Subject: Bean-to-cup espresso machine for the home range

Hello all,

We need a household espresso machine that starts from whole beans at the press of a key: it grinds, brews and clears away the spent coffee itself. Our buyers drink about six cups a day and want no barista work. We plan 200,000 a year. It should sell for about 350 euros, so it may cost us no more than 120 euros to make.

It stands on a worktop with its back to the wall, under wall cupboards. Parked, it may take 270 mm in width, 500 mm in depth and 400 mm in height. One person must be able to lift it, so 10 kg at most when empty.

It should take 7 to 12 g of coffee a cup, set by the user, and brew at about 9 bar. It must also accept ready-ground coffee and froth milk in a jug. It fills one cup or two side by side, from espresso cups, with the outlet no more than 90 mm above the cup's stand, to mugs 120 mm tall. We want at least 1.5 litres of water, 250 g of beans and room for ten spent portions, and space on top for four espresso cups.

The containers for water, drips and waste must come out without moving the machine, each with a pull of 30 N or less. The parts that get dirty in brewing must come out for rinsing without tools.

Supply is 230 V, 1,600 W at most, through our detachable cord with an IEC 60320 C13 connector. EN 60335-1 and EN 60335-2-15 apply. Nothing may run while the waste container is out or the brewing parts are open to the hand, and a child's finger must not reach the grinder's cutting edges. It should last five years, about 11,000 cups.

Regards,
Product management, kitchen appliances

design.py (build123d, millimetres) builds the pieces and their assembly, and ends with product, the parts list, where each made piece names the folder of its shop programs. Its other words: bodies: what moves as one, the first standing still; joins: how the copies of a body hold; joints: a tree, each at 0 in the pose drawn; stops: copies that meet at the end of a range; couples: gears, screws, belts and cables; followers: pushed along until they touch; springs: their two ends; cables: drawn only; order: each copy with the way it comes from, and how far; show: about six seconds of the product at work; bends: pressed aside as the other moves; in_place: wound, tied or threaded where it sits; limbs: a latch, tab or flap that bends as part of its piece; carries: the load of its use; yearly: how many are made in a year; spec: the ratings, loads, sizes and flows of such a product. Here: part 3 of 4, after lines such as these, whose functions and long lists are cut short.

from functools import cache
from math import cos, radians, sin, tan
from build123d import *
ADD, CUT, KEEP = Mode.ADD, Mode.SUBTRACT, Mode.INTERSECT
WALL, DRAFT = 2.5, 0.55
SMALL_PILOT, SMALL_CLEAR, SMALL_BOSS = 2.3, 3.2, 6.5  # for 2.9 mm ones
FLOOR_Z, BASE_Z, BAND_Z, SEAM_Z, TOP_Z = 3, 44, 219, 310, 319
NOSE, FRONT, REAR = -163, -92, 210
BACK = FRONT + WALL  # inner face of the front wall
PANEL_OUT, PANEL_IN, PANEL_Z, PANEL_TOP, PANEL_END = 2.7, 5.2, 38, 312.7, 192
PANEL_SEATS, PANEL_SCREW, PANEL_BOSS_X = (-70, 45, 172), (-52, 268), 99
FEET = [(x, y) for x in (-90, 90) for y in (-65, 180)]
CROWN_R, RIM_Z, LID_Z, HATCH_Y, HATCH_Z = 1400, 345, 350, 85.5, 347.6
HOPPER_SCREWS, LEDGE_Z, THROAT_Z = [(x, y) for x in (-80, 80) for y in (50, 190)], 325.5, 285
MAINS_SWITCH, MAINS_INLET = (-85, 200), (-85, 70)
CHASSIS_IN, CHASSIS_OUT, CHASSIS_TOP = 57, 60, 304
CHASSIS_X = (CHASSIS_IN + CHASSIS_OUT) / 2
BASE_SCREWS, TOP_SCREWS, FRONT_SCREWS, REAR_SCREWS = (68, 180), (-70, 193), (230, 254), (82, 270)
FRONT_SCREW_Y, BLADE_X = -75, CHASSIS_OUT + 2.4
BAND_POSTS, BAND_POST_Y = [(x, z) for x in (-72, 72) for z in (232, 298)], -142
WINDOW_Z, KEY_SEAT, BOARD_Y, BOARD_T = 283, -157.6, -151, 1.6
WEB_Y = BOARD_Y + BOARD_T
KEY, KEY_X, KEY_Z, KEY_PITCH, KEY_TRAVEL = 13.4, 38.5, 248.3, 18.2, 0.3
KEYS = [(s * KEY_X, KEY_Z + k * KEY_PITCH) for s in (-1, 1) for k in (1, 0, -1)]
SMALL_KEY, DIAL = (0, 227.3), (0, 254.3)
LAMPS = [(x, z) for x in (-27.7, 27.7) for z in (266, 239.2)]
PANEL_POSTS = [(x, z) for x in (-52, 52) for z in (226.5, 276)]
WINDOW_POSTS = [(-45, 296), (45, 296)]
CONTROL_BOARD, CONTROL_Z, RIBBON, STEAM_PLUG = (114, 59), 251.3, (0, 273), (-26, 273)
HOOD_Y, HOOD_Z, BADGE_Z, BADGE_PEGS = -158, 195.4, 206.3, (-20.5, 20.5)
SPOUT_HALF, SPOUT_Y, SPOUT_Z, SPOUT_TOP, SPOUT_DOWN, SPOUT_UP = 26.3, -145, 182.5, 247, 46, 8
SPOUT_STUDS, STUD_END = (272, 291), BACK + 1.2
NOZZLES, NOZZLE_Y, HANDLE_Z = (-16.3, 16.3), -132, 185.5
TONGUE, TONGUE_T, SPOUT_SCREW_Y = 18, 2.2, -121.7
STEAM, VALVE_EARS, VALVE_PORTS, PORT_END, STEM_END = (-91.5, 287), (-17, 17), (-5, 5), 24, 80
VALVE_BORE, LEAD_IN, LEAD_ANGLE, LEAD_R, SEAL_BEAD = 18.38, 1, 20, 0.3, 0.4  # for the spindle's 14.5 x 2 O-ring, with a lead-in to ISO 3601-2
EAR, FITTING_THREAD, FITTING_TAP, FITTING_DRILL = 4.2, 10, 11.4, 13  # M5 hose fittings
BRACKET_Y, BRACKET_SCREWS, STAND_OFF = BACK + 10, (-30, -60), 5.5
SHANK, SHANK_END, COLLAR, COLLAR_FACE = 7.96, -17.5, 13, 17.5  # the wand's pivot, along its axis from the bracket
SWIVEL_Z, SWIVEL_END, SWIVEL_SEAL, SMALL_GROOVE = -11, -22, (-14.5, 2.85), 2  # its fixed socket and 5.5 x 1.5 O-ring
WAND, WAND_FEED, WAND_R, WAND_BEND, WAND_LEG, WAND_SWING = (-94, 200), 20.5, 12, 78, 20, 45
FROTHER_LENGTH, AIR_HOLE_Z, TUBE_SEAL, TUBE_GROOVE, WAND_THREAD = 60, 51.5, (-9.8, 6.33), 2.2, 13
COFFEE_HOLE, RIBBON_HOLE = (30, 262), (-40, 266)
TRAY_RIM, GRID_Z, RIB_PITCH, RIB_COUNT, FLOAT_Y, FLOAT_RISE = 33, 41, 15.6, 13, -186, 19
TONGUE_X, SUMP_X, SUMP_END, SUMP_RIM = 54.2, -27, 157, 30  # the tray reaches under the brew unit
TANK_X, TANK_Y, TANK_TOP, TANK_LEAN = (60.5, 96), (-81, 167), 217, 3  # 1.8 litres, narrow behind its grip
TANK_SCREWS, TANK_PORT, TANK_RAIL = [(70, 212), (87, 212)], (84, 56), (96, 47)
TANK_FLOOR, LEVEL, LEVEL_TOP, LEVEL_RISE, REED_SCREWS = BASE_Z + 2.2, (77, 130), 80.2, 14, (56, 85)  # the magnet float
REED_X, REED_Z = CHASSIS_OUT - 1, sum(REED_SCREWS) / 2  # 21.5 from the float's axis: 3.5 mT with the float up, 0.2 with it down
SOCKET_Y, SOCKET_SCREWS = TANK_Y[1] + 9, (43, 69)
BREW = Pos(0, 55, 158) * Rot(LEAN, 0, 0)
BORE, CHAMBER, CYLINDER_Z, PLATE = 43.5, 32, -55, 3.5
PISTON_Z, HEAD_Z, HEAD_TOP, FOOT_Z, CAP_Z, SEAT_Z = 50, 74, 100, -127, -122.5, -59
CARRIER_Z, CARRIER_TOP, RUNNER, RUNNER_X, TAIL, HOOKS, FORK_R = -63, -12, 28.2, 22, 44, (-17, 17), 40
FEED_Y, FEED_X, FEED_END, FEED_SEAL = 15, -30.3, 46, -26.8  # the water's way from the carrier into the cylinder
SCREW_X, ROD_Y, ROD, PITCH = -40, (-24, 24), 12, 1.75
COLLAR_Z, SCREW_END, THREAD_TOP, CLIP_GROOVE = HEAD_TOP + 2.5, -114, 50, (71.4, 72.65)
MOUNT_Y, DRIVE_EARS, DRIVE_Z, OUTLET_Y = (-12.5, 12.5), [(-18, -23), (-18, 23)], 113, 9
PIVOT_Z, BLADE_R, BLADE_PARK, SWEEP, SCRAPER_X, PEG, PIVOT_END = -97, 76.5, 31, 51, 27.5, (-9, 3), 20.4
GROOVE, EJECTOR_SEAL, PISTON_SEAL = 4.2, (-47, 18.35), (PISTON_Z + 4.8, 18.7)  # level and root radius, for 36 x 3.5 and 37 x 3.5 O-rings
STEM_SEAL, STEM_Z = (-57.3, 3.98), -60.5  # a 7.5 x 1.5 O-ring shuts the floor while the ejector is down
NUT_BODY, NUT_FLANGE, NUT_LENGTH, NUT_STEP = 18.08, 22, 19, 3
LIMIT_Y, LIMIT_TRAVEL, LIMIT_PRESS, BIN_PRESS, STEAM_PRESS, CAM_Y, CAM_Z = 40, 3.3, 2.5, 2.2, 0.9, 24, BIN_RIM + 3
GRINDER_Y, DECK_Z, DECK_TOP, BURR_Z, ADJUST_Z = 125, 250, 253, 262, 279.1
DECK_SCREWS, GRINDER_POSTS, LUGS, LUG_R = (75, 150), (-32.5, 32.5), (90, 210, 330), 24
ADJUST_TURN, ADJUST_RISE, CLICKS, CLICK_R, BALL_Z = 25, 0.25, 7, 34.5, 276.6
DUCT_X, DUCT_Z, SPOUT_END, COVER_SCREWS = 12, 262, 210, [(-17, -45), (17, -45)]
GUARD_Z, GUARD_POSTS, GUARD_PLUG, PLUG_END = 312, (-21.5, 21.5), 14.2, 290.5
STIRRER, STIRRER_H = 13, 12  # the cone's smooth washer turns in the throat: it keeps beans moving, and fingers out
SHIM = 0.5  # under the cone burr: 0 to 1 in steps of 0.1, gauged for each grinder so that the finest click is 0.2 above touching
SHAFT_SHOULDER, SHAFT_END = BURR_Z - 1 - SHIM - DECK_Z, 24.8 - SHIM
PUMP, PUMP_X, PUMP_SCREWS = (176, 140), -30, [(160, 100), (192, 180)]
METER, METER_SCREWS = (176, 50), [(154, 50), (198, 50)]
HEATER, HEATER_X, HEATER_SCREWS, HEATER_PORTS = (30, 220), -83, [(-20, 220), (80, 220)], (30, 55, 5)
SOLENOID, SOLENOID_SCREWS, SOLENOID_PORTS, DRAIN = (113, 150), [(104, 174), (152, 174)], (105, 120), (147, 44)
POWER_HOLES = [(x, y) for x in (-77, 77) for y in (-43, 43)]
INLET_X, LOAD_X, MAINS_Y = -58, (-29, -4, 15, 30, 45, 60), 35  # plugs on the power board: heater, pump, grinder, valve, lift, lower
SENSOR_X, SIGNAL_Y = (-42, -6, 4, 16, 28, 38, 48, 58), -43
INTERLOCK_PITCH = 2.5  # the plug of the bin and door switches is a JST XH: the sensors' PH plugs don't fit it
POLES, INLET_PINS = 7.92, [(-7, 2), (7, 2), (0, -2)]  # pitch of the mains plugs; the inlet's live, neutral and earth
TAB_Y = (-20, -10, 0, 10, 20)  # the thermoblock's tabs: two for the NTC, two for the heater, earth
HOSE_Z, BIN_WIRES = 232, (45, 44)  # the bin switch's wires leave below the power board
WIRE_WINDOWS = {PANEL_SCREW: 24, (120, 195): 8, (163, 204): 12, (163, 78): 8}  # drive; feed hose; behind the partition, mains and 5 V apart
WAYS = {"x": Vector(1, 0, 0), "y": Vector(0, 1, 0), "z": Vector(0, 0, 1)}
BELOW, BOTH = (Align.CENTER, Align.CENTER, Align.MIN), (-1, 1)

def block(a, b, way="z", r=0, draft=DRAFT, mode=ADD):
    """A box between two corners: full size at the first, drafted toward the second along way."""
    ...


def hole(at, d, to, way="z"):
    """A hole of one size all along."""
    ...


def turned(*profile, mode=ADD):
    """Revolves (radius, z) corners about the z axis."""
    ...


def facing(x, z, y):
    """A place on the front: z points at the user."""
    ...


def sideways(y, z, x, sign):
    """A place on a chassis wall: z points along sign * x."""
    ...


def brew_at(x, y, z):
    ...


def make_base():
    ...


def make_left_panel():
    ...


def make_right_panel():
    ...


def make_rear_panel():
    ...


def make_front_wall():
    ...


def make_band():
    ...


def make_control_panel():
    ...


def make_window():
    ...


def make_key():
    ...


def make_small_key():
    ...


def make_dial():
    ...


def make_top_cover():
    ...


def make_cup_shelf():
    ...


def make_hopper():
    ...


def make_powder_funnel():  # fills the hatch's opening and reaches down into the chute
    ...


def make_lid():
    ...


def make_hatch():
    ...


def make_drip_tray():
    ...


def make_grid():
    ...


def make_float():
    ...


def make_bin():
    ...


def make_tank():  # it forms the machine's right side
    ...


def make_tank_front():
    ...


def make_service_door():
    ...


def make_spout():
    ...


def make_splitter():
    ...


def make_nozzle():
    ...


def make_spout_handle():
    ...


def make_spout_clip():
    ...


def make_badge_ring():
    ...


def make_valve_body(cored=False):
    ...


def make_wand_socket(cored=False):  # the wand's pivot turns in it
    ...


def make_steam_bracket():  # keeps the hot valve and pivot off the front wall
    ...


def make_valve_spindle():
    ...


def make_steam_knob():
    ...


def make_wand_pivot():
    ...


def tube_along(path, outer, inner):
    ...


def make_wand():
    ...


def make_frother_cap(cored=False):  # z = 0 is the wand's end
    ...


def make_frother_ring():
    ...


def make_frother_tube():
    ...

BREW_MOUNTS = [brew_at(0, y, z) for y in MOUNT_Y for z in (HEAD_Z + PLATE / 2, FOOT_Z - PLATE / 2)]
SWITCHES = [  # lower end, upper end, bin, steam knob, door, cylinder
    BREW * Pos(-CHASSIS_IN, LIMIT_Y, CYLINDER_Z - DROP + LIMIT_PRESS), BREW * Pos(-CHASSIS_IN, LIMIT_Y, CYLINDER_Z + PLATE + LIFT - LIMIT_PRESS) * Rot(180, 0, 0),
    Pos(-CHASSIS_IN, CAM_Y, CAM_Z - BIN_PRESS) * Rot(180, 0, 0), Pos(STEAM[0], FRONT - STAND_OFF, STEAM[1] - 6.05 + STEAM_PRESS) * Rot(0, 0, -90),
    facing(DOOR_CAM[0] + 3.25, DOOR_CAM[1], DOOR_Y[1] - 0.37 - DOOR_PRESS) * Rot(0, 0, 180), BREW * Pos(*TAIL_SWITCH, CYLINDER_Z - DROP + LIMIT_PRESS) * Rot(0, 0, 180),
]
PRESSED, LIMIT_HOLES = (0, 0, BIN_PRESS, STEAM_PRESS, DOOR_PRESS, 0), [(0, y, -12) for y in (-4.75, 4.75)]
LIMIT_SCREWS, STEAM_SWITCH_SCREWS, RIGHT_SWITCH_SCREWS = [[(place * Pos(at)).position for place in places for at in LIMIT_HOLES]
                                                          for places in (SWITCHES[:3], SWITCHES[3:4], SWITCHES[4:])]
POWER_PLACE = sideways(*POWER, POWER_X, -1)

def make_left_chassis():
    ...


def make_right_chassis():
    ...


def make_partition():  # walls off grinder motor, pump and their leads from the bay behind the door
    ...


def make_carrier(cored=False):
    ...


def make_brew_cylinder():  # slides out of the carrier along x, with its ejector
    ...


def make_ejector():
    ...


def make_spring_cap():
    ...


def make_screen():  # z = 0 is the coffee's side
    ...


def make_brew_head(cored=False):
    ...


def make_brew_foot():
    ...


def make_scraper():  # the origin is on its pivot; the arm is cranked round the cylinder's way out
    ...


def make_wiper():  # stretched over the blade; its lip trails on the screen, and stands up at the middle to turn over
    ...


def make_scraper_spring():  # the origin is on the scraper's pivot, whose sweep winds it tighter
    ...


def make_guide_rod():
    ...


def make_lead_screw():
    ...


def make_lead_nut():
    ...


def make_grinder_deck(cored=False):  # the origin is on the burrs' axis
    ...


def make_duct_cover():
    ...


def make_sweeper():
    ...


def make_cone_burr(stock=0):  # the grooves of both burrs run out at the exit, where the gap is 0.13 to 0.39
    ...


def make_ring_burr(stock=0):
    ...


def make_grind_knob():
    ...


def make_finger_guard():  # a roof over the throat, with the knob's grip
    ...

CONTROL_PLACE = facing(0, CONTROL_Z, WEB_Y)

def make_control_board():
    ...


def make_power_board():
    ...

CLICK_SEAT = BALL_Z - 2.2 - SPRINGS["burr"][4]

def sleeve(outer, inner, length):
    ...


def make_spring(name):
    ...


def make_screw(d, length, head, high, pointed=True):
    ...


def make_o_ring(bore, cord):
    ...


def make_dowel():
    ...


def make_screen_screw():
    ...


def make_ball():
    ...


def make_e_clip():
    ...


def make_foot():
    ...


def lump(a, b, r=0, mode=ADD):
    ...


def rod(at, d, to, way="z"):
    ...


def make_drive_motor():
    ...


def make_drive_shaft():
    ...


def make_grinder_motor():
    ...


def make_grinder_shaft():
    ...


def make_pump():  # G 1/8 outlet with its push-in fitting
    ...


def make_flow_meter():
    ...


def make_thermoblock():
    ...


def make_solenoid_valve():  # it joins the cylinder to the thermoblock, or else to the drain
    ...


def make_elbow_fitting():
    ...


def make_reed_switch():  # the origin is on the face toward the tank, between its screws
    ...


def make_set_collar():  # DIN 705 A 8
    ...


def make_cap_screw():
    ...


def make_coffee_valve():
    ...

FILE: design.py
def make_hose_fitting():
    with BuildPart() as fitting:
        turned((1, -FITTING_THREAD), (2.5, -FITTING_THREAD), (2.5, 0), (4.5, 0), (4.5, 12), (2, 12), (2, 3), (1, 3))
    return fitting.part


def make_tank_valve():
    with BuildPart() as valve:
        turned((2, -1.8), (7, -1.8), (7, 0), (5.25, 0), (5.25, 2.3), (5.8, 2.3), (5, 4), (5, 13), (2, 13))
    return valve.part

def make_tank_socket():
    wall = CHASSIS_OUT - TANK_PORT[0]
    with BuildPart() as socket:
        rod((0, -7, 0), 16, 8, "y")
        lump((wall, -5, -6), (0, 7, 6))
        lump((wall, -5, -18), (wall + 2.5, 7, 18))
        hole((0, -7, 0), 10.1, 0.5, "y")
        hole((0, 0, 0), 4, 5, "y")
        hole((0, 3, 0), 4, wall + 12, "x")
        hole((wall + 12, 1.5, 0), 5, wall + 8, "x")
        hole((wall, 0, 0), 7, wall + 8, "x")
        for z in SOCKET_SCREWS:
            hole((wall, 0, z - TANK_PORT[1]), SMALL_CLEAR, wall + 2.5, "x")
    return socket.part


def make_limit_switch():  # the origin is level with the plunger's tip
    with BuildPart() as switch:
        lump((0, -10, -5), (6.5, 10, -15))
        lump((1.7, -1.6, -5), (4.8, 1.6, -8 - LIMIT_TRAVEL), mode=CUT)
        for at in LIMIT_HOLES:
            hole(at, 2.4, 6.5, "x")
    return switch.part


def make_limit_plunger():
    with BuildPart() as plunger:
        lump((1.75, -1.55, 0), (4.75, 1.55, -8))
        fillet(plunger.edges().group_by(Axis.Z)[-1], 1.3)
    return plunger.part


def make_key_switch():
    with BuildPart() as switch:
        lump((-3, -3, 0), (3, 3, 3.5))
        hole((0, 0, 3.5), 3.6, 1.5)
    return switch.part


def make_key_plunger():
    with BuildPart() as plunger:
        rod((0, 0, 1.5 + KEY_TRAVEL), 3.5, 5)
    return plunger.part


def make_potentiometer():
    with BuildPart() as pot:
        lump((-5, -5.5, 0), (5, 5.5, 6.5))
        hole((0, 0, 6.5), 6.1, 1)
    return pot.part


def make_potentiometer_shaft():
    with BuildPart() as shaft:
        rod((0, 0, 1.05), 6, 20)
        lump((-4, -0.4, 13), (4, 0.4, 21), mode=CUT)
    return shaft.part


def make_lamp():
    with BuildPart() as lamp:
        turned((0, 0), (1.9, 0), (1.9, 1), (1.5, 1), (1.5, 5.16), (0, 5.16))
        fillet(lamp.edges().sort_by(Axis.Z)[-1], 1.4)
        lump((-1.5, -0.25, 0), (1.5, 0.25, -4))
    return lamp.part


def make_mains_switch():
    with BuildPart() as switch:
        lump((-10.5, -7.5, 0), (10.5, 7.5, 2))
        with BuildSketch(Plane.XZ):
            Polygon((-8.3, 2), (8.3, 2), (8.3, 5.09), (-8.3, 3.08), align=None)
        extrude(amount=5, both=True)
        lump((-9.5, -6.35, 0), (9.5, 6.35, -11))
        for x in (-3.5, 3.5):
            lump((x - 0.4, -2.4, -11), (x + 0.4, 2.4, -17.1))
    return switch.part


def make_mains_inlet():  # IEC 60320 C14
    with BuildPart() as inlet:
        lump((-15.3, -11.5, 0), (15.3, 11.5, 2.5), 2)
        lump((-13.7, -9.95, 0), (13.7, 9.95, -17))
        block((-14.1, -4, -2.7), (14.1, 4, -6), draft=7)  # catches
        lump((-12, -8, 2.5), (12, 8, -14.5), 2.5, CUT)
        for x, y in INLET_PINS:
            lump((x - 1, y - 2, -1), (x + 1, y + 2, -24))
    return inlet.part


def make_hose(name):
    outer, inner, bend, *points = HOSES[name]
    with BuildLine() as path:
        FilletPolyline(*points, radius=bend) if len(points) > 2 else Line(*points)
    return tube_along(path.wire(), outer, inner)


PORT_Z, PORT_Y, LOOP_Y = HEATER[1] + 40, BRACKET_Y + PORT_END + 3, -20

HOSES = {  # outside, inside, bend radius, corners
    "tank": (7, 4, 14, (CHASSIS_OUT + 8, SOCKET_Y, TANK_PORT[1]), (35, SOCKET_Y, TANK_PORT[1]), (10, *METER), (PUMP_X + 10, *METER)),
    "meter": (7, 4, 0, (PUMP_X, METER[0], METER[1] + 16), (PUMP_X, PUMP[0], PUMP[1] - 44)),
    "pump": (4, 2, 14, (PUMP_X, PUMP[0], PUMP[1] + 60), (PUMP_X, PUMP[0], HOSE_Z), (HEATER_X, PUMP[0], HOSE_Z), (HEATER_X, PUMP[0], 296),
             (HEATER_X, HEATER_PORTS[0], 296), (HEATER_X, HEATER_PORTS[0], PORT_Z)),
    "brew": (4, 2, 14, (HEATER_X, HEATER_PORTS[1], PORT_Z), (HEATER_X, HEATER_PORTS[1], 285), (HEATER_X, SOLENOID_PORTS[0], 285),
             (HEATER_X, SOLENOID_PORTS[0], SOLENOID[1] + 4)),
    "drain": (4, 2, 10, (HEATER_X, SOLENOID[0], SOLENOID[1] - 4), (HEATER_X, SOLENOID[0], 110), (HEATER_X, DRAIN[0], 70), (HEATER_X, *DRAIN), (-15, *DRAIN),
              (-15, DRAIN[0], SUMP_RIM + 2)),
    "steam": (4, 2, 14, (HEATER_X, HEATER_PORTS[2], PORT_Z), (HEATER_X, HEATER_PORTS[2], STEAM[1] + 5), (STEAM[0], LOOP_Y, STEAM[1] + 5), (STEAM[0], PORT_Y, STEAM[1] + 5)),
    "wand": (4, 2, 14, (STEAM[0], PORT_Y, STEAM[1] - 5), (STEAM[0], LOOP_Y, STEAM[1] - 5), (WAND[0], LOOP_Y, WAND[1]), (WAND[0], BRACKET_Y - SWIVEL_Z - SWIVEL_END + 3, WAND[1])),
}

# ---------------------------------------------------------------- places
DOWN = Rot(180, 0, 0)
GRINDER = Pos(0, GRINDER_Y, 0)
VALVE, PIVOT = facing(*STEAM, BRACKET_Y), facing(*WAND, BRACKET_Y)
WAND_PLACE = Pos(WAND[0], BACK + 6, WAND[1])
FROTHER = WAND_PLACE * Pos(0, -WAND_FEED, -WAND_R) * Rot(WAND_BEND, 0, 0) * Pos(0, -WAND_LEG, WAND_R) * Rot(-90, 0, 0)
SWIVEL = PIVOT * Pos(0, 0, SWIVEL_Z)
COFFEE_VALVE = BREW * Pos(0, OUTLET_Y, HEAD_TOP + 3)
FEED = BREW * Pos(FEED_X, FEED_END, CYLINDER_Z) * Rot(90, 180, 0)
SCREENS = [BREW * Pos(0, 0, -CHAMBER) * DOWN, BREW * Pos(0, 0, PISTON_Z)]
TOP_WELLS = [Pos(s * CHASSIS_X, y, CHASSIS_TOP + WALL) for s in BOTH for y in TOP_SCREWS]
SCRAPER = BREW * Pos(SCRAPER_X, 0, PIVOT_Z)
SCRAPER_END = SCRAPER * Pos(PIVOT_END, 0, 0) * Rot(0, 90, 0)
LUG_PLACES = [GRINDER * Rot(0, 0, angle) * Pos(LUG_R, 0, DECK_TOP) for angle in LUGS]
KNOB_POSTS = [GRINDER * Pos(x, 0, ADJUST_Z + WALL) for x in GRINDER_POSTS]
BURR_TOP, CLICK = GRINDER * Pos(0, 0, BURR_Z + 13), GRINDER * Pos(0, CLICK_R, CLICK_SEAT)


def rear_side(x, z, y):
    return Pos(x, y, z) * Rot(-90, 0, 0)


SCREWS = {  # 3.5 x 13
    "base": [Pos(s * CHASSIS_X, y, FLOOR_Z + 1) * DOWN for s in BOTH for y in BASE_SCREWS],
    "top": [place * Pos(0, 0, 0.8) for place in TOP_WELLS],
    **{f"front {side}": [sideways(FRONT_SCREW_Y, z, s * BLADE_X, s) for z in FRONT_SCREWS] for side, s in zip(("left", "right"), BOTH)},
    "side": [sideways(*PANEL_SCREW, PANEL_BOSS_X - WALL, -1)],
    "rear": [rear_side(s * CHASSIS_X, z, REAR - PANEL_OUT) for s in BOTH for z in REAR_SCREWS],
    "band": [rear_side(x, z, BAND_POST_Y + WALL) for x, z in BAND_POSTS],
    "hopper": [Pos(x, y, TOP_Z + WALL) for x, y in HOPPER_SCREWS],
    "brew": [sideways(p.Y, p.Z, -CHASSIS_OUT, -1) for p in BREW_MOUNTS],
    "deck left": [sideways(y, DECK_Z + 1.5, -CHASSIS_OUT, -1) for y in DECK_SCREWS],
    "deck right": [sideways(y, DECK_Z + 1.5, CHASSIS_OUT, 1) for y in DECK_SCREWS],
    "water": [sideways(y, z, 3 - CHASSIS_IN, 1) for y, z in PUMP_SCREWS + METER_SCREWS],
    "heater": [sideways(y, z, HEATER_X + 10.5, -1) for y, z in HEATER_SCREWS + SOLENOID_SCREWS],
    "drive": [BREW * Pos(x, y, DRIVE_Z + 2) for x, y in DRIVE_EARS],
    "scraper": [SCRAPER_END * Pos(0, 0, 0.8)],
    "grinder": [GRINDER * Pos(x, 0, DECK_Z - 2) * DOWN for x in GRINDER_POSTS],
    "knob": [place * Pos(0, 0, 0.8) for place in KNOB_POSTS],
}
SMALL_SCREWS = {  # 2.9 x 9.5
    "panel": [rear_side(x, z, WEB_Y + 2) for x, z in PANEL_POSTS + WINDOW_POSTS],
    "duct": [GRINDER * Pos(x, y, DUCT_Z + 2) for x, y in COVER_SCREWS],
    "reed": [sideways(LEVEL[1], z, REED_X - 9, -1) for z in REED_SCREWS],
    "bracket": [facing(STEAM[0], STEAM[1] + dz, FRONT) for dz in BRACKET_SCREWS],
    "spout": [rear_side(0, z, STUD_END + 1.5) for z in SPOUT_STUDS],
    "power": [POWER_PLACE * Pos(x, y, BOARD_T) for x, y in POWER_HOLES],
    "socket": [sideways(SOCKET_Y, z, CHASSIS_OUT + 2.5, 1) for z in SOCKET_SCREWS],
}
WET_SCREWS = {  # 2.9 x 9.5, stainless
    "guard": [GRINDER * Pos(x, 0, GUARD_Z + 2) for x in GUARD_POSTS],
    "level": [Pos(*LEVEL, LEVEL_TOP + 0.8)],
    "tank": [rear_side(x, z, TANK_Y[0] + 2.15) for x, z in TANK_SCREWS],
}
VALVE_SCREWS = {name: [place * Pos(0, y, -EAR) * DOWN for y in VALVE_EARS] for name, place in (("valve", VALVE), ("swivel", SWIVEL))}  # 2.9 x 13
SCREEN_SCREWS = {name: [place * Pos(0, 0, 0.05) * DOWN] for name, place in zip(("ejector", "piston"), SCREENS)}  # 3.5 x 13, countersunk
ROD_SCREWS = {  # M5 x 12, stainless
    "foot": [BREW * Pos(SCREW_X, y, FOOT_Z - PLATE) * DOWN for y in ROD_Y],
    "head": [BREW * Pos(SCREW_X, y, HEAD_TOP + 1.2) for y in ROD_Y],
}
SWITCH_SCREWS = {"limits": [sideways(p.Y, p.Z, 6.5 - CHASSIS_IN, 1) for p in LIMIT_SCREWS], "steam switch": [facing(p.X, p.Z, p.Y - 6.5) for p in STEAM_SWITCH_SCREWS],
                 "right switches": [sideways(p.Y, p.Z, p.X - 6.5, -1) for p in RIGHT_SWITCH_SCREWS]}
FASTENERS = {"Screw": SCREWS, "Small screw": SMALL_SCREWS, "Stainless screw": WET_SCREWS, "Valve screw": VALVE_SCREWS, "Screen screw": SCREEN_SCREWS,
             "Rod screw": ROD_SCREWS, "Switch screw": SWITCH_SCREWS}


def copies(piece, places):
    return [place * piece for place in (sum(places.values(), []) if isinstance(places, dict) else places)]


if __name__ == "__main__":
    assembly = Compound(children=[
        make_base(),  # Base-1
        *copies(make_foot(), [Pos(x, y, FLOOR_Z) for x, y in FEET]),  # Foot
        make_left_chassis(),  # Left chassis-1
        make_right_chassis(),  # Right chassis-1
        make_service_door(),  # Service door-1
        make_partition(),  # Partition-1
        make_left_panel(),  # Left panel-1
        make_right_panel(),  # Right panel-1
        make_rear_panel(),  # Rear panel-1
        make_front_wall(),  # Front wall-1
        make_band(),  # Band-1
        make_top_cover(),  # Top cover-1
        *copies(sleeve(9, 4.3, 0.8), TOP_WELLS),  # Sealing washer
        make_cup_shelf(),  # Cup shelf-1
        make_hopper(),  # Hopper-1
        make_powder_funnel(),  # Powder funnel-1
        make_lid(),  # Lid-1
        Pos(0, HATCH_Y, HATCH_Z) * make_hatch(),  # Hatch-1
        make_control_panel(),  # Control panel-1
        make_window(),  # Window-1
        *copies(make_key(), [facing(x, z, KEY_SEAT) for x, z in KEYS]),  # Key
        facing(*SMALL_KEY, KEY_SEAT) * make_small_key(),  # Small key-1
        facing(*DIAL, NOSE - 0.5) * make_dial(),  # Dial-1
        CONTROL_PLACE * make_control_board(),  # Control board-1
        *copies(make_key_switch(), [facing(x, z, BOARD_Y) for x, z in KEYS + [SMALL_KEY]]),  # Key switch
        *copies(make_key_plunger(), [facing(x, z, BOARD_Y) for x, z in KEYS + [SMALL_KEY]]),  # Key plunger
        facing(*DIAL, BOARD_Y) * make_potentiometer(),  # Potentiometer-1
        facing(*DIAL, BOARD_Y) * make_potentiometer_shaft(),  # Potentiometer shaft-1
        *copies(make_lamp(), [facing(x, z, BOARD_Y - 4) for x, z in LAMPS]),  # Lamp
        make_drip_tray(),  # Drip tray-1
        make_grid(),  # Grid-1
        Pos(0, FLOAT_Y, FLOOR_Z + WALL) * make_float(),  # Float-1
        make_bin(),  # Bin-1
        make_tank(),  # Tank-1
        make_tank_front(),  # Tank front-1
        Pos(*LEVEL, TANK_FLOOR) * sleeve(20, 7.2, LEVEL_TOP - TANK_FLOOR - LEVEL_RISE),  # Magnet float-1
        Pos(REED_X, LEVEL[1], REED_Z) * make_reed_switch(),  # Reed switch-1
        rear_side(*TANK_PORT, TANK_Y[1] - 4.8) * make_tank_valve(),  # Tank valve-1
        Pos(TANK_PORT[0], SOCKET_Y, TANK_PORT[1]) * make_tank_socket(),  # Tank socket-1
        make_spout(),  # Spout-1
        Pos(0, NOZZLE_Y, HANDLE_Z + TONGUE_T) * make_splitter(),  # Splitter-1
        *copies(make_nozzle(), [Pos(x, NOZZLE_Y, HANDLE_Z - 0.05) for x in NOZZLES]),  # Nozzle
        Pos(0, SPOUT_Y, HANDLE_Z) * make_spout_handle(),  # Spout handle-1
        facing(0, sum(SPOUT_STUDS) / 2, STUD_END) * make_spout_clip(),  # Spout clip-1
        facing(0, BADGE_Z, HOOD_Y) * make_badge_ring(),  # Badge ring-1
        VALVE * make_valve_body(),  # Valve body-1
        VALVE * make_valve_spindle(),  # Valve spindle-1
        VALVE * make_steam_knob(),  # Steam knob-1
        *copies(make_o_ring(2.5, 1.5), [VALVE * Pos(0, y, -8) for y in VALVE_PORTS]),  # Port seal
        *copies(sleeve(5.5, 2.2, 1.5), [VALVE * Pos(0, y, -7.4) for y in VALVE_PORTS]),  # Port seat
        VALVE * Pos(0, 0, -1.45 - SEAL_BEAD / 2) * make_o_ring(14.5, 2),  # Spindle seal-1
        VALVE * make_steam_bracket(),  # Steam bracket-1
        *copies(make_hose_fitting(), [*[VALVE * Pos(0, y, -PORT_END) * DOWN for y in VALVE_PORTS], SWIVEL * Pos(0, 0, SWIVEL_END) * DOWN]),  # Hose fitting
        SWIVEL * make_wand_socket(),  # Wand socket-1
        *copies(make_o_ring(5.5, 1.5), [PIVOT * Pos(0, 0, SWIVEL_SEAL[0]), BREW * sideways(FEED_Y, CYLINDER_Z, FEED_SEAL, 1)]),  # Plug seal
        PIVOT * make_wand_pivot(),  # Wand pivot-1
        PIVOT * Pos(0, 0, -0.8) * make_o_ring(8, 2),  # Friction ring-1
        PIVOT * Pos(0, 0, -9.6) * make_set_collar(),  # Set collar-1
        PIVOT * Pos(SHANK / 2 + 8, 0, -5.6) * Rot(0, 90, 0) * make_cap_screw(),  # Stop screw-1
        WAND_PLACE * make_wand(),  # Wand-1
        FROTHER * make_frother_cap(),  # Frother cap-1
        FROTHER * make_frother_ring(),  # Frother ring-1
        FROTHER * Pos(0, 0, 14.65) * make_o_ring(6, 2),  # Frother seal-1
        FROTHER * Pos(0, 0, TUBE_SEAL[0]) * make_o_ring(12, 1.5),  # Tube seal-1
        FROTHER * Pos(0, 0, -6.5 - FROTHER_LENGTH) * make_frother_tube(),  # Frother tube-1
        BREW * make_brew_foot(),  # Brew foot-1
        BREW * make_brew_head(),  # Brew head-1
        BREW * make_carrier(),  # Carrier-1
        FEED * make_elbow_fitting(),  # Elbow fitting-1
        BREW * make_brew_cylinder(),  # Brew cylinder-1
        BREW * make_ejector(),  # Ejector-1
        BREW * make_spring_cap(),  # Spring cap-1
        BREW * Pos(0, 0, CAP_Z) * make_spring("ejector"),  # Ejector spring-1
        *copies(make_screen(), SCREENS),  # Screen
        BREW * Pos(0, 0, STEM_SEAL[0]) * make_o_ring(7.5, 1.5),  # Stem seal-1
        BREW * Pos(0, 0, EJECTOR_SEAL[0]) * make_o_ring(36, 3.5),  # Ejector seal-1
        BREW * Pos(0, 0, PISTON_SEAL[0]) * make_o_ring(37, 3.5),  # Piston seal-1
        COFFEE_VALVE * make_coffee_valve(),  # Coffee valve-1
        SCRAPER * make_scraper(),  # Scraper-1
        SCRAPER * make_wiper(),  # Wiper-1
        SCRAPER * Pos(3.5, *PEG) * Rot(0, -90, 0) * make_dowel(),  # Scraper pin-1
        SCRAPER * make_scraper_spring(),  # Scraper spring-1
        *copies(make_guide_rod(), [BREW * Pos(SCREW_X, y, 0) for y in ROD_Y]),  # Guide rod
        *copies(sleeve(15, 5.3, 1.2), [BREW * Pos(SCREW_X, y, HEAD_TOP) for y in ROD_Y]),  # Rod washer
        BREW * Pos(SCREW_X, 0, 0) * make_lead_screw(),  # Lead screw-1
        BREW * Pos(SCREW_X, 0, CARRIER_Z) * make_lead_nut(),  # Lead nut-1
        BREW * Pos(SCREW_X, 0, HEAD_TOP) * sleeve(24, 13, 2.5),  # Thrust washer-1
        BREW * Pos(SCREW_X, 0, CLIP_GROOVE[1]) * sleeve(18, 12.1, 1.2),  # Support ring-1
        BREW * Pos(SCREW_X, 0, CLIP_GROOVE[1] - 1.2) * make_e_clip(),  # E-clip-1
        BREW * make_drive_motor(),  # Drive motor-1
        BREW * Pos(SCREW_X, 0, 0) * make_drive_shaft(),  # Drive shaft-1
        Pos(HEATER_X, *SOLENOID) * make_solenoid_valve(),  # Brew valve-1
        *copies(make_limit_switch(), SWITCHES),  # Limit switch
        *copies(make_limit_plunger(), [place * Pos(0, 0, -z) for place, z in zip(SWITCHES, PRESSED)]),  # Limit plunger
        GRINDER * make_grinder_deck(),  # Grinder deck-1
        GRINDER * make_duct_cover(),  # Duct cover-1
        GRINDER * Pos(0, 0, DECK_Z) * make_grinder_motor(),  # Grinder motor-1

        GRINDER * Pos(0, 0, DECK_Z) * make_grinder_shaft(),  # Grinder shaft-1
        GRINDER * Pos(0, 0, DECK_TOP + 0.4) * make_sweeper(),  # Sweeper-1
        GRINDER * Pos(0, 0, DECK_Z + SHAFT_SHOULDER) * sleeve(14, 8.05, SHIM),  # Burr shim-1
        GRINDER * Pos(0, 0, BURR_Z) * make_cone_burr(),  # Cone burr-1
        GRINDER * Pos(0, 0, BURR_Z) * make_ring_burr(),  # Ring burr-1
        GRINDER * Pos(0, 0, ADJUST_Z) * make_grind_knob(),  # Grind knob-1
        GRINDER * Pos(0, 0, GUARD_Z) * make_finger_guard(),  # Finger guard-1
        *copies(make_spring("burr"), [*LUG_PLACES, CLICK]),  # Burr spring
        GRINDER * Pos(0, CLICK_R, BALL_Z) * make_ball(),  # Detent ball-1
        BURR_TOP * sleeve(STIRRER, 4.3, STIRRER_H),  # Burr washer-1
        BURR_TOP * Pos(0, 0, STIRRER_H) * make_screw(4, 20, 8, 3.1, False),  # Burr screw-1
        *copies(sleeve(9, 4.3, 0.8), [*KNOB_POSTS, SCRAPER_END, Pos(*LEVEL, LEVEL_TOP)]),  # Washer
        Pos(PUMP_X, *PUMP) * make_pump(),  # Pump-1
        Pos(PUMP_X, *METER) * make_flow_meter(),  # Flow meter-1
        Pos(HEATER_X, *HEATER) * make_thermoblock(),  # Thermoblock-1
        make_hose("tank"),  # Tank hose-1
        make_hose("meter"),  # Meter hose-1
        make_hose("pump"),  # Pump hose-1
        make_hose("brew"),  # Brew hose-1
        make_hose("drain"),  # Drain hose-1
        make_hose("steam"),  # Steam hose-1
        make_hose("wand"),  # Wand hose-1
        POWER_PLACE * make_power_board(),  # Power board-1
        rear_side(*MAINS_SWITCH, REAR - PANEL_OUT) * make_mains_switch(),  # Mains switch-1
        rear_side(*MAINS_INLET, REAR - PANEL_OUT) * make_mains_inlet(),  # Mains inlet-1
        *copies(make_screw(3.5, 13, 6.6, 2.9), SCREWS),  # Screw
        *copies(make_screw(2.9, 9.5, 5.5, 2.4), SMALL_SCREWS),  # Small screw
        *copies(make_screw(2.9, 9.5, 5.5, 2.4), WET_SCREWS),  # Stainless screw
        Pos(0, SPOUT_SCREW_Y, SPOUT_Z + 0.27) * DOWN * make_screw(2.9, 13, 5.5, 2.4),  # Spout screw-1
        *copies(make_screw(2.9, 13, 5.5, 2.4), VALVE_SCREWS),  # Valve screw
        *copies(make_screen_screw(), SCREEN_SCREWS),  # Screen screw
        *copies(make_screw(5, 12, 9.5, 3.7, False), ROD_SCREWS),  # Rod screw
        *copies(make_screw(2.2, 13, 4.2, 1.8), SWITCH_SCREWS),  # Switch screw
    ])


# ---------------------------------------------------------------- product
def made(name, material, finish, **more):
    return {name: {"folder": name.lower().replace(" ", "_"), "material": material, "finish": finish, **more}}


def bought(name, what, finish=None, material=None, **more):
    return {name: {"bought": what, **({"finish": finish} if finish else {}), **({"material": material} if material else {}), **more}}


def each(piece, count):
    return [f"{piece}-{k + 1}" for k in range(count)]


def screws(group):
    """The copies of a group of screws, with their places."""
    piece, groups = next((piece, groups) for piece, groups in FASTENERS.items() if group in groups)
    owners = [(name, place) for name, places in groups.items() for place in places]
    return {f"{piece}-{k + 1}": place for k, (name, place) in enumerate(owners) if name == group}


def put(names, way=(0, 0, 1), travel=40, **more):
    return {"put": [names] if isinstance(names, str) else list(names), "from": tuple(way), "travel": travel, **more}


def drive(group):
    return put(screws(group), Plane(next(iter(screws(group).values()))).z_dir, 15)


def aside(name, first, *steps):
    return {"group": name, "steps": [{"put": [first]}, *steps]}


def joint(name, kind, on, at, axis, span=None, **more):
    return {"name": name, "type": kind, "on": on, "moves": name, "at": tuple(at), "axis": tuple(axis), **({"range": span} if span else {}), **more}


def limb(name, of, a, b, at, axis, angle):
    return {"name": name, "of": of, "box": [a, b], "at": tuple(at), "axis": tuple(axis), "range": [0, angle]}


def fitting_thread(at, way):
    return {"male": False, "d": 5, "pitch": 0.8, "from": at, "to": tuple(Vector(at) + way * FITTING_TAP)}


def thread(d, pitch, z0, z1, male):
    return {"male": male, "d": d, "pitch": pitch, "from": [0, 0, z0], "to": [0, 0, z1]}


def cable(d, finish, *points, ends=("frame", "frame")):
    p = [Vector(point) for point in points]
    ways = [(p[min(k + 1, len(p) - 1)] - p[max(k - 1, 0)]).normalized() for k in range(len(p))]
    on = [ends[0] if k < 2 else ends[1] if k >= len(p) - 2 else "frame" for k in range(len(p))]
    return {"d": d, "finish": finish, "through": [[body, tuple(at), tuple(way)] for body, at, way in zip(on, p, ways)]}


def lead(finish, x, y, *points, d=2.4):
    """A wire from a plug's pin on the power board."""
    return cable(d, finish, *[(POWER_PLACE * Pos(x, y, z)).position for z in (BOARD_T, 22)], *points)


X, Y, Z = WAYS.values()
UP, FROTH_UP = Plane(BREW).z_dir, Plane(FROTHER).z_dir
GLOSS, MATT, DARK, STEEL = "#17181c plastic", "#4a4b52 plastic", "#232326 plastic", "stainless steel"
TURN = -360 / PITCH  # degrees of the lead screw for 1 mm of lift
WAND_TIP = [tuple((FROTHER * Pos(0, 0, z)).position - WAND_PLACE.position) for z in (0, WAND_THREAD)]
KEY_NAMES = each("Key", 6) + ["Small key-1"]
PIECES = [
    made("Base", "ABS V0", DARK), made("Left panel", "ABS V0", GLOSS), made("Right panel", "ABS V0", GLOSS), made("Rear panel", "ABS V0", DARK),
    made("Front wall", "ABS V0", GLOSS), made("Band", "ABS", GLOSS), made("Top cover", "ABS V0", MATT), made("Cup shelf", "ABS", GLOSS),
    made("Hopper", "SAN", "#20242c plastic"), made("Lid", "SAN", "#6f6c6a plastic"), made("Hatch", "SAN", "#6f6c6a plastic"), made("Powder funnel", "PP", DARK),
    made("Control panel", "ABS", "#1d2027 plastic"), made("Window", "PC", "#333a55 plastic"), made("Key", "ABS", "#24272d plastic"),
    made("Small key", "ABS", "#24272d plastic"), made("Dial", "ABS", "chrome"),
    made("Drip tray", "ABS", MATT), made("Grid", "ABS", GLOSS), made("Float", "PP", "#e0301e plastic"), made("Bin", "ABS", GLOSS),
    made("Tank", "SAN", "#20242c plastic"), made("Tank front", "ABS", GLOSS), made("Service door", "ABS", DARK),
    made("Spout", "PP", GLOSS), made("Splitter", "PP", DARK), made("Nozzle", "ABS", "chrome"), made("Spout handle", "ABS", "chrome"),
    made("Spout clip", "acetal (POM)", "white plastic", flexible=True), made("Badge ring", "ABS", "chrome"),
    made("Valve body", "PPS-GF40", "#8a7a5a plastic", threads=[fitting_thread((0, y, -PORT_END), Z) for y in VALVE_PORTS]),
    made("Wand socket", "PPS-GF40", "#8a7a5a plastic", threads=[fitting_thread((0, 0, SWIVEL_END), Z)]),
    made("Valve spindle", "PPS-GF40", "#8a7a5a plastic"), made("Steam knob", "ABS", "#3a3d44 plastic"),
    made("Steam bracket", "PPS-GF40", DARK), made("Wand pivot", "stainless steel 304", STEEL),
    made("Wand", "stainless steel 304", STEEL, threads=[{**thread(6, 0.75, 0, 0, True), "from": WAND_TIP[0], "to": WAND_TIP[1]}]),
    made("Frother cap", "PPSU", "#3c3d42 plastic", threads=[thread(6, 0.75, 11.5, -1.2, False)]),
    made("Frother ring", "PPSU", "#3c3d42 plastic"), made("Frother tube", "stainless steel 304", "dark grey steel"),
    made("Left chassis", "PA6-GF30 V0", DARK), made("Right chassis", "PP-GF30", DARK), made("Partition", "PA6-GF30 V0", DARK),
    made("Brew foot", "PA6-GF30", DARK), made("Brew cylinder", "PPS-GF40", DARK),
    made("Brew head", "PPS-GF40", "#8a7a5a plastic", threads=[{**thread(6, 1, 0, 0, False), "from": (0, OUTLET_Y, HEAD_TOP + 3), "to": (0, OUTLET_Y, HEAD_TOP - 11)}]),
    made("Carrier", "PPS-GF40", "#8a7a5a plastic", threads=[fitting_thread((FEED_X, FEED_END, CYLINDER_Z), -Y)]),
    made("Ejector", "PPS-GF40", "#8a7a5a plastic"), made("Spring cap", "PPS-GF40", "#8a7a5a plastic"), made("Screen", "stainless steel 304", STEEL),
    made("Scraper", "acetal (POM)", "#c0281e plastic"), made("Wiper", "silicone", "white rubber"),
    made("Guide rod", "stainless steel 420", STEEL, threads=[thread(5, 0.8, FOOT_Z, FOOT_Z + 13, False), thread(5, 0.8, HEAD_TOP, HEAD_TOP - 13, False)]),
    made("Lead screw", "stainless steel 304", STEEL, threads=[thread(12, PITCH, SCREW_END, THREAD_TOP, True)]),
    made("Lead nut", "phosphor bronze", "bronze", threads=[thread(12, PITCH, -NUT_STEP, NUT_LENGTH - NUT_STEP, False)]),
    made("Ejector spring", "stainless steel 304", STEEL), made("Burr spring", "stainless steel 304", STEEL),
    made("Scraper spring", "stainless spring steel 301", STEEL, flexible=True),
    made("Grinder deck", "PBT-GF30", DARK), made("Sweeper", "acetal (POM)", "white plastic"), made("Grind knob", "acetal (POM)", DARK),
    made("Duct cover", "PBT-GF30", DARK), made("Finger guard", "acetal (POM)", DARK),
    made("Cone burr", "stainless steel 420", STEEL), made("Ring burr", "stainless steel 420", STEEL),
    made("Control board", "FR4", "green plastic"), made("Power board", "FR4", "green plastic"),
    bought("Foot", "FOOT 14x3"), bought("Scraper pin", "grooved pin ISO 8740 4 x 14", STEEL, "stainless steel 304", grams=1.4),
    bought("Screw", "TAPPING 3.5x13"), bought("Small screw", "TAPPING 2.9x9.5"), bought("Switch screw", "TAPPING 2.2x13"), bought("Valve screw", "TAPPING 2.9x13"),
    bought("Sealing washer", "NYLON M4"), bought("Port seat", "PTFE washer 2.2 x 5.5 x 1.5", "white plastic", "PTFE", grams=0.1),
    bought("Screen screw", "countersunk tapping screw ISO 7050, 3.5 x 13", STEEL, "stainless steel 304", grams=0.9, threads=[thread(3.5, -1.3, -1.75, -13, True)]),
    *[bought(name, what, STEEL, "stainless steel 304") for name, what in (
        ("Stainless screw", "TAPPING 2.9x9.5"), ("Spout screw", "TAPPING 2.9x13"), ("Washer", "ISO7089 M4"), ("E-clip", "DIN6799 10"), ("Detent ball", "BALL 6"),
        ("Rod screw", "ISO7045 M5x12"), ("Burr screw", "ISO7045 M4x20"), ("Stop screw", "ISO4762 M4x8"))],  # these three carry a locking patch
    bought("Thrust washer", "ISO7089 M12", "bronze", "phosphor bronze"), bought("Rod washer", "large washer ISO 7093, 5.3 x 15 x 1.2", STEEL, "stainless steel 304", grams=1.5),
    bought("Support ring", "support ring DIN 988, 12 x 18 x 1.2", STEEL, "stainless steel 304", grams=1.3),
    bought("Burr shim", "shim ring DIN 988, 8 x 14 x 0.5 (0.1 to 1, chosen at assembly)", STEEL, "stainless steel 304", grams=0.4),
    bought("Burr washer", f"round spacer for M4, 4.3 x {STIRRER} x {STIRRER_H}", STEEL, "stainless steel 304", grams=11),
    bought("Set collar", "set collar DIN 705 A 8, 8 x 16 x 8", STEEL, "stainless steel 304", grams=9,
           threads=[{**thread(4, 0.7, 0, 0, False), "from": (8, 0, 4), "to": (3.5, 0, 4)}]),
    *[bought(name, f"ORING {size}", "#b5402c rubber", "silicone") for name, size in (
        ("Piston seal", "37x3.5"), ("Ejector seal", "36x3.5"), ("Port seal", "2.5x1.5"), ("Spindle seal", "14.5x2"), ("Frother seal", "6x2"),
        ("Tube seal", "12x1.5"), ("Friction ring", "8x2"), ("Plug seal", "5.5x1.5"), ("Stem seal", "7.5x1.5"))],  # 60 Shore, with food-grade grease
    *[bought(name, "tactile switch 6 x 6 x 5, 1.6 N", "black plastic", "PA6", grams=0.2) for name in ("Key switch", "Key plunger")],
    *[bought(name, "potentiometer 10k, 280 deg, 6 mm split knurled shaft", "grey plastic", "PA6", grams=2) for name in ("Potentiometer", "Potentiometer shaft")],
    *[bought(name, "sealed subminiature microswitch 20 x 10 x 6.5 with overtravel plunger", "black plastic", "PBT-GF30", grams=grams)
      for name, grams in (("Limit switch", 2), ("Limit plunger", 0.1))],
    *[bought(name, "reversible worm gear motor 230 V 80 W, 400 rpm, 1 Nm, with Hall counter and thermal cut-out", "zinc steel", "mild steel S235", grams=grams)
      for name, grams in (("Drive motor", 480), ("Drive shaft", 15))],  # short-time duty: it runs about 20 s a cup
    bought("Grinder motor", "planetary gear motor 230 V 150 W, 600 rpm, with thermal cut-out", "zinc steel", "mild steel S235", grams=650),
    bought("Grinder shaft", "planetary gear motor 230 V 150 W, 600 rpm, with thermal cut-out", STEEL, "stainless steel 420", grams=20,
           threads=[thread(4, 0.7, SHAFT_END, 14, False)]),
    bought("Pump", "vibration pump 230 V 48 W 15 bar, with 16 bar relief valve and thermal cut-out, on a rubber bracket", "#b0602a plastic", "PA6-GF30 V0", grams=480),
    bought("Flow meter", "turbine flow meter 5 V, 1925 pulses a litre", "white plastic", "acetal (POM)", grams=25),
    bought("Thermoblock", "thermoblock 230 V 1400 W, stainless waterway, with NTC thermostat and two thermal fuses", "aluminium", "aluminium A380", grams=620),
    bought("Brew valve", "3/2-way solenoid valve 230 V 9 W, 16 bar, 145 C, push-in for 4 mm hose", "black plastic", "stainless steel 304", grams=170),
    bought("Coffee valve", "check valve, opens at 2 bar, M6 with sealing ring, 4 mm hose barb", STEEL, "stainless steel 304", grams=10, threads=[thread(6, 1, 0, -12, True)]),
    *[bought(name, f"{kind} M5 for 4 mm hose, with sealing ring", STEEL, "stainless steel 304", grams=6, threads=[thread(5, 0.8, 0, -FITTING_THREAD, True)])
      for name, kind in (("Hose fitting", "push-in fitting"), ("Elbow fitting", "push-in elbow"))],
    bought("Tank valve", "tank foot valve, spring closed, in a grommet for a 10 mm hole", "white rubber", "silicone", grams=3),
    bought("Tank socket", "socket for a 10 mm tank valve, with lip seal and opening pin", "white plastic", "PP", grams=8),
    bought("Magnet float", "foamed ring float 20 x 20 with an axial N42 ring magnet 15 x 9 x 3", "white plastic", "PP", grams=4.3),
    bought("Reed switch", "reed switch 5 V, 10 to 15 AT, in a screw-on housing", "black plastic", "PA6", grams=3),
    *[bought(f"{name} hose", "silicone hose 7 x 4", "white rubber", "silicone", tube=7, flexible=True) for name in ("Tank", "Meter")],
    *[bought(f"{name} hose", "PTFE hose 4 x 2", "white plastic", "PTFE", tube=4, flexible=True) for name in ("Pump", "Brew", "Drain", "Steam", "Wand")],  # it bends, but can't be pinched shut
    bought("Lamp", "LED 3", "#7a7d80 plastic"), bought("Mains switch", "SWITCH rocker"),  # 250 V 10 A
    bought("Mains inlet", "mains inlet IEC 60320 C14, 250 V 10 A, snap-in", "black plastic", "PA6", grams=9),
]
SWITCH_CAMS = {"lower limit": "Carrier-1", "upper limit": "Carrier-1", "bin switch": "Bin-1", "steam switch": "Valve spindle-1",
               "door switch": "Service door-1", "cylinder switch": "Brew cylinder-1"}
HOSE_ENDS = {"Tank": ("Tank socket-1", "Flow meter-1"), "Meter": ("Flow meter-1", "Pump-1"), "Pump": ("Pump-1", "Thermoblock-1"),
             "Brew": ("Thermoblock-1", "Brew valve-1"), "Drain": ("Brew valve-1",), "Steam": ("Thermoblock-1", "Hose fitting-2"),
             "Wand": ("Hose fitting-1", "Hose fitting-3")}
MOTOR_WAY, FEED_WAY, MAINS_WAY, SENSOR_WAY = [[(-CHASSIS_X - 14, y, z), (-CHASSIS_X, y, z)] for y, z in WIRE_WINDOWS]
BIN_WAY, EAVES = [(-70, *BIN_WIRES), (-CHASSIS_X, *BIN_WIRES), *[(-55.6, BIN_WIRES[0], z) for z in (50, 70, 86, 96)]], -105
LOW_WAY = [(-100, 92, 80), (-74, 118, 72), *SENSOR_WAY, (-48, 162, 78)]
RIGHT_WAY, REAR_WAY = [*LOW_WAY, (40, 162, 78)], [*MAINS_WAY, (-46, 162, 202)]
DOOR_WAY, PUMP_TOP = [*RIGHT_WAY, (53.5, 157, 97), (53.5, 146, 99), (50, 133, 117), (49, 125, 117)], Vector(PUMP_X, PUMP[0] - 17, PUMP[1] + 30)
RISER = [(EAVES, -52, 148), (EAVES, -52, 168), (-72, -52, 185), *MOTOR_WAY]
COIL = Vector(HEATER_X, SOLENOID[0] + 32, SOLENOID[1] - 15)
SWITCH_TABS = [Vector(MAINS_SWITCH[0] + x, REAR - PANEL_OUT - 17, MAINS_SWITCH[1]) for x in (-3.5, 3.5)]
HEATER_TABS = [(HEATER_X, HEATER[0] + y, HEATER[1] - 46) for y in TAB_Y]
LIVE, NEUTRAL, GROUND = [(rear_side(*MAINS_INLET, REAR - PANEL_OUT) * Pos(x, y, -24)).position for x, y in INLET_PINS]
BROWN, BLUE, BLACK, EARTH, GREY = "brown plastic", "blue plastic", "black plastic", "#8fb82a plastic", "grey plastic"
PAIR = list(enumerate((BROWN, BLUE)))
TERMINALS = [(place * Pos(2.5, y, -10)).position for place, y in zip(SWITCHES, (10, -10, -10, 10, -10, -10))]
SENSORS = [  # cores, way, terminal: flow meter, Hall counter, upper and lower limit switch, reed switch
    (3, LOW_WAY, Vector(-45, METER[0], METER[1] + 17)), (3, RISER, brew_at(-30, -14, DRIVE_Z + 8)),
    (2, [(-100, 96, 120), (-72, 96, 190), *FEED_WAY], TERMINALS[1]), (2, [*LOW_WAY[:-1], (-53.5, 157, 79)], TERMINALS[0]),
    (2, [*RIGHT_WAY, (52, 158, 74), (52, 146, 71)], Vector(REED_X - 5.5, LEVEL[1] + 4, REED_Z)),
]
CABLES = [  # silicone-insulated, with sleeved receptacles
    cable(6, "white rubber", *[(COFFEE_VALVE * Pos(0, 0, z)).position for z in (18, 30)], (12, -22, 293), (26, -55, 272), (COFFEE_HOLE[0], FRONT, COFFEE_HOLE[1]),
          (16.5, -118, SPOUT_TOP + 3), (0, NOZZLE_Y, SPOUT_Z + 25), (0, NOZZLE_Y, SPOUT_Z + 7), ends=("frame", "spout")),  # silicone coffee hose
    cable(4, "white plastic", *[(HEATER_X, SOLENOID_PORTS[1], SOLENOID[1] + z) for z in (4, 25)], *FEED_WAY, (-40, 105, 215), (-34, 88, 200),
          *[(FEED * Pos(0, y, 5)).position for y in (35, 5)], ends=("frame", "carrier")),  # PTFE hose 4 x 2, in a loop that follows the carrier
    cable(2.4, BROWN, LIVE, LIVE + (0, -18, 15), SWITCH_TABS[0] + (0, -20, -10), SWITCH_TABS[0]),
    lead(BROWN, INLET_X + POLES, MAINS_Y, (EAVES, 110, 150), SWITCH_TABS[1] + (-15, -25, -10), SWITCH_TABS[1]),
    lead(BLUE, INLET_X, MAINS_Y, NEUTRAL + (-10, -40, 10), NEUTRAL),
    cable(2.4, EARTH, GROUND, GROUND + (-8, -35, 15), (-100, 95, 150), (-95, 85, 166), HEATER_TABS[4]),

    *[cable(2.4, EARTH, GROUND, GROUND + (-8, -25, 10), *way) for way in (  # to the frames of pump, valve, grinder motor and drive motor
        [(-102, 163, 185), *REAR_WAY, PUMP_TOP + (-8, 0, 0)], [COIL + (0, 8, -15), COIL + (0, 8, 0)], [(-102, 163, 185), *REAR_WAY, (-6, 158, 205), (0, GRINDER_Y + 21, 205)],
        [(EAVES, 40, 140), *RISER, brew_at(-50, -14, DRIVE_Z + 6)])],
    *[lead(colour, LOAD_X[0] + k * POLES, MAINS_Y, *[(EAVES, HEATER_TABS[3 - k][1], z) for z in (150, 164)], HEATER_TABS[3 - k]) for k, colour in PAIR],
    *[lead(colour, LOAD_X[1] + k * POLES, MAINS_Y, (-102, 96, 145), (-98, 125, 190), *REAR_WAY, PUMP_TOP + (8 * k, 0, 0)) for k, colour in PAIR],
    *[lead(colour, LOAD_X[2] + k * POLES, MAINS_Y, (-102, 96, 145), (-98, 125, 190), *REAR_WAY, (8 * k - 10, 158, 196), (8 * k - 4, GRINDER_Y + 20.6, 195)) for k, colour in PAIR],
    *[lead(colour, LOAD_X[3] + k * POLES, MAINS_Y, (-100, 100, 115), COIL + (0, -8 * k, -15), COIL + (0, -8 * k, 0)) for k, colour in PAIR],
    *[lead(colour, x, MAINS_Y, *RISER, brew_at(-50 + 6 * k, -14, DRIVE_Z + 15))
      for k, (colour, x) in enumerate(((BROWN, LOAD_X[4]), (BLACK, LOAD_X[5]), (BLUE, LOAD_X[5] + POLES)))],
    lead(GREY, SENSOR_X[0] + 14, SIGNAL_Y, *RISER, (RIBBON_HOLE[0], FRONT, RIBBON_HOLE[1]), *[(RIBBON[0], y, RIBBON[1]) for y in (WEB_Y + 20, WEB_Y)], d=4),
    *[cable(1.2, GREY, *[(STEAM_PLUG[0] + 2 * k, y, STEAM_PLUG[1]) for y in (WEB_Y, WEB_Y + 15)], (-60, -112, 274), TERMINALS[3] + (0, -1.5 * k, 0)) for k in (0, 1)],
    *[lead(GREY, SENSOR_X[1] + 2 * k, SIGNAL_Y, *[(EAVES, HEATER_TABS[k][1], z) for z in (145, 164)], HEATER_TABS[k], d=1.2) for k in (0, 1)],
    *[lead(GREY, x + 2 * k, SIGNAL_Y, *way, end + (1.5 * k, 0, 0), d=1.2) for x, (cores, way, end) in zip(SENSOR_X[2:], SENSORS) for k in range(cores)],
    # the cylinder's switch shares the upper limit's input: it closes only while the lower limit does
    *[lead(GREY, SENSOR_X[4] + 2 * k, SIGNAL_Y, *RIGHT_WAY, (53.5, 158, 40), (53.5, 146, 38), (54, 105, 45), TERMINALS[5] + (1.5 * k, 0, 0), d=1.2) for k in (0, 1)],
    # the switches of bin and door lie in series, and feed all relay coils and triac drivers
    lead(GREY, SENSOR_X[7], SIGNAL_Y, (-88, -2, 46), *BIN_WAY, TERMINALS[2], d=1.2),
    cable(1.2, GREY, TERMINALS[2] + (1.5, 0, 0), *BIN_WAY[::-1], (-92, 70, 48), *DOOR_WAY, TERMINALS[4] + (-1.5, 0, 0)),
    lead(GREY, SENSOR_X[7] + INTERLOCK_PITCH, SIGNAL_Y, *DOOR_WAY, TERMINALS[4], d=1.2),
]
DOOR_OPEN = {"tank": 300, "front latch": 2.5, "rear latch": 2.5}

product = {
    "name": "Bean-to-cup espresso machine",
    "yearly": 200000,
    "pieces": {name: entry for piece in PIECES for name, entry in piece.items()},
    "bodies": {
        "frame": ["Base-1"],
        "lead screw": ["Lead screw-1", "Drive shaft-1", "E-clip-1"],
        "carrier": ["Carrier-1", "Lead nut-1", "Elbow fitting-1"],
        "cylinder": ["Brew cylinder-1", "Plug seal-2"],
        "ejector": ["Ejector-1", "Spring cap-1", "Screen-1", "Ejector seal-1", "Stem seal-1", *screws("ejector")],
        "scraper": ["Scraper-1", "Wiper-1", "Scraper pin-1", "Washer-3", *screws("scraper")],
        **{name: [f"Limit plunger-{k + 1}"] for k, name in enumerate(SWITCH_CAMS)},
        "grinder": ["Grinder shaft-1", "Sweeper-1", "Burr shim-1", "Cone burr-1", "Burr washer-1", "Burr screw-1"],
        "grind knob": ["Grind knob-1", "Finger guard-1", *screws("guard")], "ring burr": ["Ring burr-1"], "detent": ["Detent ball-1"],
        "spout": ["Spout-1", "Splitter-1", *each("Nozzle", 2), "Spout handle-1", "Spout screw-1", "Spout clip-1", *screws("spout")],
        "steam": ["Valve spindle-1", "Steam knob-1", "Spindle seal-1"],
        "wand": ["Wand pivot-1", "Plug seal-1", "Set collar-1", "Stop screw-1", "Wand-1", "Frother cap-1", "Frother ring-1", "Frother seal-1",
                 "Tube seal-1", "Frother tube-1"],
        "dial": ["Dial-1", "Potentiometer shaft-1"],
        **{f"key {k + 1}": [key, f"Key plunger-{k + 1}"] for k, key in enumerate(KEY_NAMES)},
        "tray": ["Drip tray-1", "Grid-1", "Bin-1"], "float": ["Float-1"],
        "tank": ["Tank-1", "Tank front-1", "Tank valve-1", "Washer-4", *screws("tank"), *screws("level")], "level": ["Magnet float-1"],
        "door": ["Service door-1"],
    },
